We sell wooden boards and boxes for the kitchen, and our retail customers now want a spice jar tray: a full set of lidded jars that a cook can carry from shelf to worktop.
We are a woodware and household-goods works with saws, planers, presses, routers, lathes, sanding, spraying and a moulding shop; suppliers cover timber, bamboo, sheet metal, wire, plastics, rubber, glass, ceramics, textiles and hardware.

1. The set has 19 lidded jars, eight round and eleven rectangular. Each holds at least 90 ml with its lid closed, and its contents can be seen through the side.
2. With all jars closed it fits a space 330 mm long, 290 mm deep and 100 mm high, in a drawer or on a shelf.
3. Any jar lifts straight out while the others stay in. From the front, a cook can see into and reach at least half of the front row.
4. Two hands carry it by its ends, with room for four fingers, 70 mm across, at each end. It carries 70 N of filled jars without damage.
5. The empty set weighs at most 2.8 kg.
6. A lid opens and closes in one short movement and keeps air out. It opens with at most 20 N and closes with at most 30 N. A filled jar picked up by its lid must not drop.
7. The jars are washed. The lids and tray are only wiped, and live through damp and dry seasons in a kitchen. Whatever touches spice must be approved for food contact.
8. It should look at home beside our wooden kitchenware.
9. We plan 20,000 sets a year.

---

**What the brief asks of the structure**

Seventy newtons of jars plus about 7 N of tray make 77 N. I work with 80 N, so 40 N at each hand. A filled jar weighs about 2 N: 70 g of glass, 20 g of lid and seal, and 110 g of spice. Nineteen weigh 38 N, so the load leaves room for rough handling.

The harder demand is the lid. It must seal and grip in glass mouths that vary, while its own material swells and shrinks.

**Choices weighed**

| Choice | Option | Outcome |
|---|---|---|
| Jar layout | Five across, four deep | Chosen. Lids take 2 × 52 + 3 × 48 = 248 mm, or 264 mm with walls |
| | Seven across, three deep | 3 × 52 + 4 × 48 + 16 = 364 mm; too long |
| | Two tiers | Closed jars of 80 and 72 mm stack to 152 mm; too high |
| Keeping jars apart | Loose on a flat floor | Chosen. The gaps between jars can close up to make room for fingers at the handles |
| | Dividers | They take up some of that finger room, and leave more corners to wipe |
| Lid | Push-fit plug with soft seal | Chosen. One straight movement |
| | Screw lid | Needs turning, and a thread cut in wood has weak short grain |
| | Wire clamp | Needs room beside the jar; some lids stand 1 mm apart |
| Tray material | Laminated bamboo | Chosen. Hard, and suits the range |
| | Beech | Would work, but generally moves more with damp |

**Nineteen jars on one floor**

The round jar is 51 mm across and 75 mm high. The rectangular one is 47 × 50 mm and has a larger bore area, so it needs only 67 mm of height for the same fill. With 2 mm walls, a 3 mm base and the plug in place, both hold about 110 ml. Walls of 3 mm would take the set to about 2.9 kg, over the limit.

Two files of four round jars stand at the left and three files of rectangular jars at the right. Eleven in twelve places leaves one place free. The tray is 300 × 260 mm outside and 284 × 244 mm inside, so a row of five has 36 mm of free length. The right-hand jars stand close behind their handle, and fingers entering it push them into that space. With a hand at each end, that leaves about 18 mm for each.

**A rim that hides some jars and shows others**

The walls are 84.5 mm high. Round lids reach 89 mm and can be gripped above the rim. Rectangular lids reach only 81 mm, so the front wall is cut down by 26 mm over 137 mm in front of them. That shows 17.5 mm of glass below the lids of three of the five front jars.

Lowering the whole wall would cost both front corners four of their thirteen fingers. A 17 mm post therefore stays at the right corner. Its grain is short, but it is glued to the end wall over its full height.

**Getting the load from floor to hands**

The floor is 4 mm plywood in a groove in all four walls, 3.5 mm deep in each when centred. Treated as strips spanning 244 mm, with a stiffness of 5 GPa, it sags 2.0 mm under 80 N. Support on four sides makes that less, and the worktop is 5 mm below. The bending stress, 80 × 244 / 8 over 284 × 4² / 6, is 3.2 MPa, a small part of what breaks bamboo plywood.

Each corner has thirteen 6.5 mm fingers, seven of them on the end wall. Their twelve glued cheeks of 8 × 8 mm, less what the floor's grooves take from the lowest, give about 740 mm², so 20 N a corner is 0.03 MPa. The end wall's lowest finger also lies under the long wall's lowest, so wood bears on wood in a lift.

Each handle slot is 82 × 16 mm with a 12 mm bar above it. As a beam with 40 N at mid-span, the bar sees 40 × 82 / 4 = 820 N·mm. Over a section modulus of about 187 mm³, that is 4.4 MPa, low for bamboo along the grain, which generally bears over 50 MPa.

**Sealing wood against glass**

The mouths are ordered to ±0.3 mm across the bore, and I expect a plug to grow about 0.2 mm over the year. A bare wooden plug cannot follow both. The plug is therefore 2 mm smaller than the bore, and only a silicone seal touches the bore.

The seal sits in a groove 6 mm wide and 2 mm deep. Its band is moulded 0.3 mm a side too small and 0.3 mm too high, so it hugs the groove's floor and is pinched by both shoulders. It has three working features:

- Two low ribs, 0.4 mm a side over the bore, centre the lid and grip. A 2 mm notch through both lets air out.
- One lip, 0.7 mm a side over the bore, seals during the last 2.4 mm only.
- A collar under the cap, 0.4 mm from the glass, stops the lid sideways before the plug can touch.

The lip is high because it traps air. On an empty round jar, 2.4 mm displaces 4.2 ml into 110 ml: 0.101 MPa × 4.2/110 × 1,735 mm² = 7 N of lift. At the lower rib's depth, 5.9 mm, it would be about 16 N.

**Pieces and how they are made**

| Piece (per set) | Material | Process | What it asks of the shape |
|---|---|---|---|
| Front and rear wall (1 each), end walls (2) | Laminated bamboo, 8 mm | Routed flat; sockets cut with the walls on edge | One finger width; rounded inside corners; grain along the wall |
| Floor (1) | Bamboo plywood | Routed from sheet | Stock thickness; rounded corners |
| Round lid (8) | Bamboo | Disc routed from board; plug and groove turned | A cap thick enough to hold |
| Rectangular lid (11) | Bamboo | Routed in one set-up, plug up | Corner radius still positive at the groove's floor: 1 mm |
| Seals (8 + 11) | Silicone, 40 Shore A | Compression moulded | Undercuts that peel out of the mould |

At 20,000 sets there are 380,000 seals a year, which justifies multi-cavity moulds. The jars are bought: soda-lime glass with plain mouths, ordered by bore. Bamboo gets a food-safe varnish, with glue faces left bare.

**Closing the box around its floor**

1. Push the floor into the rear wall's groove.
2. Push on both end walls from the sides, then the front wall. Clamp and check the diagonals.
3. Sand the corners and varnish.
4. Stretch a seal over each varnished plug into its groove.
5. Close the jars and lower them in.

**Check against the brief**

| Need | Verdict |
|---|---|
| 1. Jars | Met: 8 + 11, about 110 ml each against 90 ml, clear glass |
| 2. Space | Met: 300 × 260 × 89 mm in 330 × 290 × 100 mm |
| 3. Lifting out | Clearance met: lids are at least 1 mm apart as set out. If jars slide together, the lids' eased and chamfered edges guide them past. Grip on rectangular lids is open, as told below |
| 3. Front row | Met: three of five. Seen level, 17.5 − 9 = 8.5 mm of each full jar's contents shows below the plug |
| 4. Handles | Width met, 82 mm against 70 mm. Strength met by calculation; comfort to be tested, as the slot is 16 mm high and the jars leave about 18 mm behind it. If thick fingers jam, the slot must be made taller or the tray longer |
| 5. Mass | Met: about 2.4 kg, with a ceiling of 2.6 kg, against 2.8 kg |
| 6. One movement | Met: a 9 mm push or pull |
| 6. Airtight | Missed where trapped air lifts the lip clear: filled jars with the widest mouth and dusty glass. Otherwise to be tested |
| 6. Jar held by its lid | To be tested. Estimated grip is at least 7 N against 2 N |
| 6. Opens with 20 N | Missed in clean nominal and tight mouths; estimates for the tightest reach 60 N with a round lid and 70 N with a rectangular one |
| 6. Closes with 30 N | Missed for some filled jars, if rectangular or tight-mouthed |
| 7. Washing | Met: the jars are bare glass, and each lid comes off with its seal |
| 7. Wiping and seasons | Plug clearance met: 0.85 mm a side in the smallest mouth, less 0.1 mm of growth. Varnish and glue joints to be tested |
| 7. Food contact | To be confirmed by certificates for glass, silicone, glue and varnish |
| 8. Look | Met: varnished bamboo |
| 9. Volume | Not shown: the processes suit it, but cycle times for 380,000 lids a year must first be set against machine hours |

The stiff pull is the price of holding a lid against trapped air; tilting the lid takes less. Even so, in a filled jar with the widest mouth and dusty glass, the air can lift the lid until the lip vents. The ribs then still hold it.

So the seal drawn below must change before release, to trap less air and to grip more lightly but also more evenly from mouth to mouth: scaling 70 N down to 20 N could cut the least grip from 7 N to 2 N, the weight of a filled jar. Samples in the tightest and widest mouths, empty and filled, clean and dusty, must then pass for both forces, airtightness and holding the jar.

Finger room at the lids is open too. Rectangular lids stand 2.5 mm apart front to back, too close for fingers, so a cook slides them apart first. A file has 244 − 4 × 51 = 40 mm to spare, or 20 mm on either side of one lid. Hands must try this on a full tray; if it proves awkward, the jars need wider spacing, for which the brief's space leaves 30 mm each way.

design.py (build123d, millimetres) builds the pieces and their assembly, and ends with product, the parts list, where each made piece names the folder of its shop programs. Its other words: bodies: what moves as one, the first standing still; joins: how the copies of a body hold; joints: a tree, each at 0 in the pose drawn; holds_by: the pair that keeps a setting, or hand, or load; loose: taken away before the rest moves; stops: copies that meet at the end of a range; order: each copy with the way it comes from, and how far; show: about six seconds of the product at work; comes_out: pulls right out; carries: the load of its use; yearly: how many are made in a year; spec: the ratings, loads, sizes and flows of such a product.

FILE: design.py
"""Finger-jointed bamboo tray with 19 glass spice jars and push-fit lids."""
from build123d import *


# Tray
LENGTH, WIDTH, WALL = 300, 260, 8
FINGER, FINGERS = 6.5, 13
HEIGHT = FINGERS * FINGER
EASE = 1  # radius on the edges that a hand meets
CUTOUT_LENGTH, CUTOUT_DEPTH, CUTOUT_RADIUS, CUTOUT_LIP = 137, 26, 8, 3
POST = 17  # between the cutout and the right corner
CUTOUT_X = LENGTH / 2 - POST - CUTOUT_LENGTH / 2
HANDLE_LENGTH, HANDLE_HEIGHT, HANDLE_BAR = 82, 16, 12
HANDLE_Z = HEIGHT - HANDLE_BAR - HANDLE_HEIGHT / 2
LONG_SOCKETS = [(i + 0.5) * FINGER for i in range(0, FINGERS, 2)]
END_SOCKETS = [(i + 0.5) * FINGER for i in range(1, FINGERS, 2)]

# Floor, in a stopped groove in each wall
FLOOR, FLOOR_Z, FLOOR_RADIUS, FLOOR_PLAY = 4, 5, 5, 0.5
GROOVE, GROOVE_DEPTH, GROOVE_STOP = FLOOR + 0.3, 4, 2.5
GROOVE_Z = FLOOR_Z + GROOVE / 2
FLOOR_INSET = WALL - GROOVE_DEPTH + FLOOR_PLAY
FLOOR_LENGTH, FLOOR_WIDTH = LENGTH - 2 * FLOOR_INSET, WIDTH - 2 * FLOOR_INSET
DECK = FLOOR_Z + FLOOR

# Jars
ROUND_D, ROUND_HEIGHT = 51, 75
RECT_X, RECT_Y, RECT_RADIUS, RECT_HEIGHT = 47, 50, 6, 67
GLASS, RIM_RADIUS = 2, 0.6
BASE, BASE_RADIUS = 3, 4
ROUND_MOUTH, RECT_MOUTH = f"{ROUND_D - 2 * GLASS}", f"{RECT_X - 2 * GLASS} x {RECT_Y - 2 * GLASS} R{RECT_RADIUS - GLASS}"
MOUTH_TOLERANCE = 0.3  # across the bore, which the seals fit

# Lids; an inset is measured inward from the outside of the jar
CAP, CAP_INSET, CAP_CHAMFER = 5, -0.5, 0.5
PLUG, PLUG_INSET, PLUG_CHAMFER = 9, GLASS + 1, 0.8
SEAT = 6  # width of the seal's groove, right under the cap
SEAT_INSET = PLUG_INSET + 2

# Seals, drawn as moulded: they overlap the groove's floor and flanks, and the glass
STRETCH = 0.3  # fitting moves the whole section out by so much, to the insets and squeezes below
NIP = 0.15  # each flank pinches the band, so that it can't roll
BAND_INSET = PLUG_INSET - 0.1  # just proud of the plug
COLLAR_INSET, COLLAR, COLLAR_FOOT = GLASS + 0.4, 0.7, 1.1  # the band widens under the cap, and stops the lid sideways
# A lip seals; two ribs deep in the mouth grip and centre. A drop runs from the cap to a tip's underside
LIP_DROP, LIP_SQUEEZE, LIP_TIP, LIP_ROOT, LIP_RISE = 2.4, 0.7, 0.4, 0.7, 0.7
RIB_DROPS, RIB_SQUEEZE, RIB_TIP, RIB_ROOT, RIB_RISE = (4.3, 5.9), 0.4, 0.3, 0.8, 0.1
VENT = 2  # a notch through both ribs lets the air out until the lip enters

# The jars stand in files from the rear wall forward
ROUND_FIRST, ROUND_PITCH, ROUND_FILES = (-98, 94), 59, 2
RECT_FIRST, RECT_PITCH, RECT_FILES = (12, 92), (52.5, 53.5), 3
ROWS = 4
ROUND_PLACES = [(ROUND_FIRST[0] + i * ROUND_PITCH, ROUND_FIRST[1] - j * ROUND_PITCH)
                for i in range(ROUND_FILES) for j in range(ROWS)]
RECT_PLACES = [(RECT_FIRST[0] + i * RECT_PITCH[0], RECT_FIRST[1] - j * RECT_PITCH[1])
               for i in range(RECT_FILES) for j in range(ROWS)][1:]  # the first place is empty
JAR_LIFT, LID_LIFT = 100, 30
PROOF_LOAD = 80  # newtons, on the floor and shared by the handles

ON_EDGE = (Align.CENTER, Align.MIN)


def joint_cuts(length, sockets):
    """A wall's push-fit finger sockets and floor groove. A wall lies on its inner face, its top toward +y."""
    with BuildPart() as cuts:
        with BuildSketch():
            with Locations([(side * length / 2, y) for side in (-1, 1) for y in sockets]):
                Rectangle(2 * WALL, FINGER)
        extrude(amount=WALL)
        with BuildSketch():
            with Locations((0, GROOVE_Z)):
                SlotOverall(length - 2 * GROOVE_STOP, GROOVE)
        extrude(amount=GROOVE_DEPTH)
    return cuts.part


def long_wall(outline):
    with BuildPart() as wall:
        extrude(outline, amount=WALL)
        inner, *_, outer = wall.faces().sort_by(Axis.Z)
        rim = inner.edges().filter_by_position(Axis.Y, HEIGHT - CUTOUT_DEPTH, HEIGHT)
        fillet(outer.edges() + rim, EASE)
        add(joint_cuts(LENGTH, LONG_SOCKETS), mode=Mode.SUBTRACT)
    return wall.part


def make_front_wall():
    with BuildSketch() as outline:
        Rectangle(LENGTH, HEIGHT, align=ON_EDGE)
        with Locations((CUTOUT_X, HEIGHT)):
            RectangleRounded(CUTOUT_LENGTH, 2 * CUTOUT_DEPTH, CUTOUT_RADIUS, mode=Mode.SUBTRACT)
        fillet(outline.vertices().group_by(Axis.Y)[-1].sort_by(Axis.X)[1:3], CUTOUT_LIP)
    return long_wall(outline.sketch)


def make_rear_wall():
    with BuildSketch() as outline:
        Rectangle(LENGTH, HEIGHT, align=ON_EDGE)
    return long_wall(outline.sketch)


def make_end_wall():
    with BuildPart() as wall:
        with BuildSketch():
            Rectangle(WIDTH, HEIGHT, align=ON_EDGE)
        extrude(amount=WALL)
        fillet(wall.edges().filter_by_position(Axis.Z, WALL / 2, WALL), EASE)
        # Handle slot, eased on both faces
        with BuildSketch():
            with Locations((0, HANDLE_Z)):
                SlotOverall(HANDLE_LENGTH, HANDLE_HEIGHT)
        extrude(amount=WALL, mode=Mode.SUBTRACT)
        fillet([edge for face in wall.faces().filter_by(Plane.XY) for edge in face.inner_wires()[0].edges()], EASE)
        # The rim's inner edge is eased between the long walls only
        with BuildSketch(Plane.YZ):
            with Locations((HEIGHT - EASE, EASE)):
                Rectangle(EASE, EASE, align=(Align.MIN, Align.MAX))
                Circle(EASE, mode=Mode.SUBTRACT)
        extrude(amount=WIDTH / 2 - WALL, both=True, mode=Mode.SUBTRACT)
        add(joint_cuts(WIDTH, END_SOCKETS), mode=Mode.SUBTRACT)
    return wall.part


def make_floor():
    with BuildPart() as floor:
        with BuildSketch():
            RectangleRounded(FLOOR_LENGTH, FLOOR_WIDTH, FLOOR_RADIUS)
        extrude(amount=FLOOR)
    return floor.part


def round_plan(inset):
    with BuildSketch() as plan:
        Circle(ROUND_D / 2 - inset)
    return plan.sketch


def rect_plan(inset):
    with BuildSketch() as plan:
        RectangleRounded(RECT_X - 2 * inset, RECT_Y - 2 * inset, RECT_RADIUS - inset)
    return plan.sketch


def jar(plan, height):
    with BuildPart() as glass:
        extrude(plan(0), amount=height)
        fillet(glass.edges().group_by(Axis.Z)[0], BASE_RADIUS)
        extrude(Pos(Z=BASE) * plan(GLASS), amount=height, mode=Mode.SUBTRACT)
        fillet(glass.edges().filter_by_position(Axis.Z, BASE, BASE), BASE_RADIUS - GLASS)
        fillet(glass.edges().group_by(Axis.Z)[-1], RIM_RADIUS)
    return glass.part


def lid(plan):
    """The cap's underside, which lands on the jar's rim, is z = 0."""
    with BuildPart() as bamboo:
        extrude(plan(CAP_INSET), amount=CAP)
        fillet(bamboo.edges().group_by(Axis.Z)[-1], EASE)
        chamfer(bamboo.edges().group_by(Axis.Z)[0], CAP_CHAMFER)
        extrude(plan(PLUG_INSET), amount=-PLUG)
        chamfer(bamboo.edges().group_by(Axis.Z)[0], PLUG_CHAMFER)
        with BuildSketch():
            add(plan(0))
            add(plan(SEAT_INSET), mode=Mode.SUBTRACT)
        extrude(amount=-SEAT, mode=Mode.SUBTRACT)
    return bamboo.part


def seal_section(across):
    """A band with its collar, lip and ribs. The cap's underside is z = 0."""
    outside = across / 2 - STRETCH
    bore, band, collar = outside - SEAT_INSET, outside - BAND_INSET, outside - COLLAR_INSET
    fins = [(LIP_DROP, LIP_SQUEEZE, LIP_TIP, LIP_ROOT, LIP_RISE),
            *[(drop, RIB_SQUEEZE, RIB_TIP, RIB_ROOT, RIB_RISE) for drop in RIB_DROPS]]
    with BuildSketch(Plane.XZ) as section:
        Polygon((bore, NIP), (bore, -SEAT - NIP), (band, -SEAT - NIP), (band, -COLLAR_FOOT),
                (collar, -COLLAR), (collar, NIP), align=None)
        for drop, squeeze, tip, root, rise in fins:
            edge = outside - GLASS + squeeze
            Polygon((band, -drop - rise), (edge, -drop), (edge, tip - drop), (band, root - drop - rise), align=None)
    return section.sketch


def seal_vent(plan):
    """The notch in a seal's ribs, at the rear."""
    with BuildPart() as notch:
        with BuildSketch(Plane.XY.offset(-LIP_DROP - LIP_RISE)):
            Rectangle(VENT, ROUND_D, align=ON_EDGE)
            add(plan(BAND_INSET + STRETCH), mode=Mode.SUBTRACT)
        extrude(amount=-SEAT)
    return notch.part


def make_round_jar():
    return jar(round_plan, ROUND_HEIGHT)


def make_rectangular_jar():
    return jar(rect_plan, RECT_HEIGHT)


def make_round_lid():
    return lid(round_plan)


def make_rectangular_lid():
    return lid(rect_plan)


def make_round_seal():
    with BuildPart() as seal:
        revolve(seal_section(ROUND_D), Axis.Z)
        add(seal_vent(round_plan), mode=Mode.SUBTRACT)
    return seal.part


def make_rectangular_seal():
    with BuildPart() as seal:
        sweep(seal_section(RECT_X), path=rect_plan(PLUG_INSET).wire())
        add(seal_vent(rect_plan), mode=Mode.SUBTRACT)
    return seal.part


if __name__ == "__main__":
    end_wall = make_end_wall()
    round_jar, round_lid, round_seal = make_round_jar(), make_round_lid(), make_round_seal()
    rect_jar, rect_lid, rect_seal = make_rectangular_jar(), make_rectangular_lid(), make_rectangular_seal()
    round_rim, rect_rim = DECK + ROUND_HEIGHT, DECK + RECT_HEIGHT
    assembly = Compound(children=[
        Location((0, WALL - WIDTH / 2, 0), (90, 0, 0)) * make_front_wall(),  # Front wall-1
        Location((0, WIDTH / 2 - WALL, 0), (90, 180, 0)) * make_rear_wall(),  # Rear wall-1
        Location((WALL - LENGTH / 2, 0, 0), (90, -90, 0)) * end_wall,  # End wall-1
        Location((LENGTH / 2 - WALL, 0, 0), (90, 90, 0)) * end_wall,  # End wall-2
        Location((0, 0, FLOOR_Z)) * make_floor(),  # Floor-1
        *[Location((x, y, DECK)) * round_jar for x, y in ROUND_PLACES],  # Round jar
        *[Location((x, y, round_rim)) * round_lid for x, y in ROUND_PLACES],  # Round lid
        *[Location((x, y, round_rim)) * round_seal for x, y in ROUND_PLACES],  # Round seal
        *[Location((x, y, DECK)) * rect_jar for x, y in RECT_PLACES],  # Rectangular jar
        *[Location((x, y, rect_rim)) * rect_lid for x, y in RECT_PLACES],  # Rectangular lid
        *[Location((x, y, rect_rim)) * rect_seal for x, y in RECT_PLACES],  # Rectangular seal
    ])

UP, DOWN = [0, 0, 1], [0, 0, -1]
LONG_WALLS, END_WALLS = ["Front wall-1", "Rear wall-1"], ["End wall-1", "End wall-2"]
JARS = [(f"{kind} jar-{n}", f"{kind} lid-{n}", f"{kind} seal-{n}", [x, y, DECK + height])
        for kind, places, height in (("Round", ROUND_PLACES, ROUND_HEIGHT), ("Rectangular", RECT_PLACES, RECT_HEIGHT))
        for n, (x, y) in enumerate(places, 1)]

product = {
    "name": "Bamboo spice jar tray",
    "yearly": 20000,
    "pieces": {
        "Front wall": {"folder": "front_wall", "material": "bamboo", "finish": "bamboo"},
        "Rear wall": {"folder": "rear_wall", "material": "bamboo", "finish": "bamboo"},
        "End wall": {"folder": "end_wall", "material": "bamboo", "finish": "bamboo"},
        "Floor": {"folder": "floor", "material": "plywood", "finish": "bamboo"},  # bamboo plywood
        "Round lid": {"folder": "round_lid", "material": "bamboo", "finish": "bamboo"},
        "Rectangular lid": {"folder": "rectangular_lid", "material": "bamboo", "finish": "bamboo"},
        # The seals are translucent and post-cured for food, 40 Shore A
        "Round seal": {"folder": "round_seal", "material": "silicone", "finish": "#d8d4d2 rubber"},
        "Rectangular seal": {"folder": "rectangular_seal", "material": "silicone", "finish": "#d8d4d2 rubber"},
        # Soda-lime glass, pressed and blown, ordered by the bore of its mouth
        "Round jar": {"bought": f"glass jar {ROUND_D} x {ROUND_HEIGHT}, plain mouth, "
                                f"bore {ROUND_MOUTH} +-{MOUTH_TOLERANCE}",
                      "material": "glass", "finish": "clear", "grams": 70},
        "Rectangular jar": {"bought": f"glass jar {RECT_X} x {RECT_Y} x {RECT_HEIGHT}, plain mouth, "
                                      f"bore {RECT_MOUTH} +-{MOUTH_TOLERANCE}",
                            "material": "glass", "finish": "clear", "grams": 73},
    },
    "bodies": {
        "tray": LONG_WALLS + END_WALLS + ["Floor-1"],
        **{glass: [glass] for glass, _, _, _ in JARS},
        **{cap: [cap, ring] for _, cap, ring, _ in JARS},
    },
    "joins": [
        *[[long, end, "glue"] for long in LONG_WALLS for end in END_WALLS],
        *[["Floor-1", wall, "glue"] for wall in LONG_WALLS + END_WALLS],
    ],
    "joints": [
        *[{"name": f"lift {glass}", "type": "slide", "on": "tray", "moves": glass, "at": mouth, "axis": UP,
           "range": [0, JAR_LIFT], "loose": True} for glass, _, _, mouth in JARS],
        *[{"name": f"pull {cap}", "type": "slide", "on": glass, "moves": cap, "at": mouth, "axis": UP,
           "range": [0, LID_LIFT], "comes_out": True, "holds_by": [ring, glass]} for glass, cap, ring, mouth in JARS],
    ],
    "stops": [{"joint": f"pull {cap}", "at": 0, "between": [cap, glass]} for glass, cap, _, _ in JARS],
    "order": [
        {"put": ["Rear wall-1"]},
        {"put": ["Floor-1"], "from": [0, -1, 0], "travel": 20},
        {"put": ["End wall-1"], "from": [-1, 0, 0], "travel": 20},
        {"put": ["End wall-2"], "from": [1, 0, 0], "travel": 20},
        {"put": ["Front wall-1"], "from": [0, -1, 0], "travel": 20},
        *[step for glass, cap, ring, _ in JARS for step in (
            {"group": f"closed {glass}", "steps": [{"put": [cap]},
                                                   {"put": [ring], "from": DOWN, "travel": 2 * PLUG},
                                                   {"put": [glass], "from": DOWN, "travel": LID_LIFT}]},
            {"put": [f"@closed {glass}"], "from": UP, "travel": JAR_LIFT})],
    ],
    "show": [
        {"move": {"lift Round jar-8": JAR_LIFT, "lift Rectangular jar-7": JAR_LIFT}, "seconds": 1.5},
        {"move": {"pull Round lid-8": LID_LIFT, "pull Rectangular lid-7": LID_LIFT}, "seconds": 1.5},
        {"move": {"pull Round lid-8": 0, "pull Rectangular lid-7": 0}, "seconds": 1.5},
        {"move": {"lift Round jar-8": 0, "lift Rectangular jar-7": 0}, "seconds": 1.5},
    ],
    "carries": [{"on": ["Floor-1"], "newtons": PROOF_LOAD}],
    "spec": {
        "size": [LENGTH, WIDTH, DECK + ROUND_HEIGHT + CAP],
        "grams": 2600,
        "loads": [{"on": wall, "newtons": PROOF_LOAD / 2, "way": UP,
                   "at": [side * (LENGTH - WALL) / 2, 0, HEIGHT - HANDLE_BAR]} for wall, side in zip(END_WALLS, (-1, 1))],
    },
}
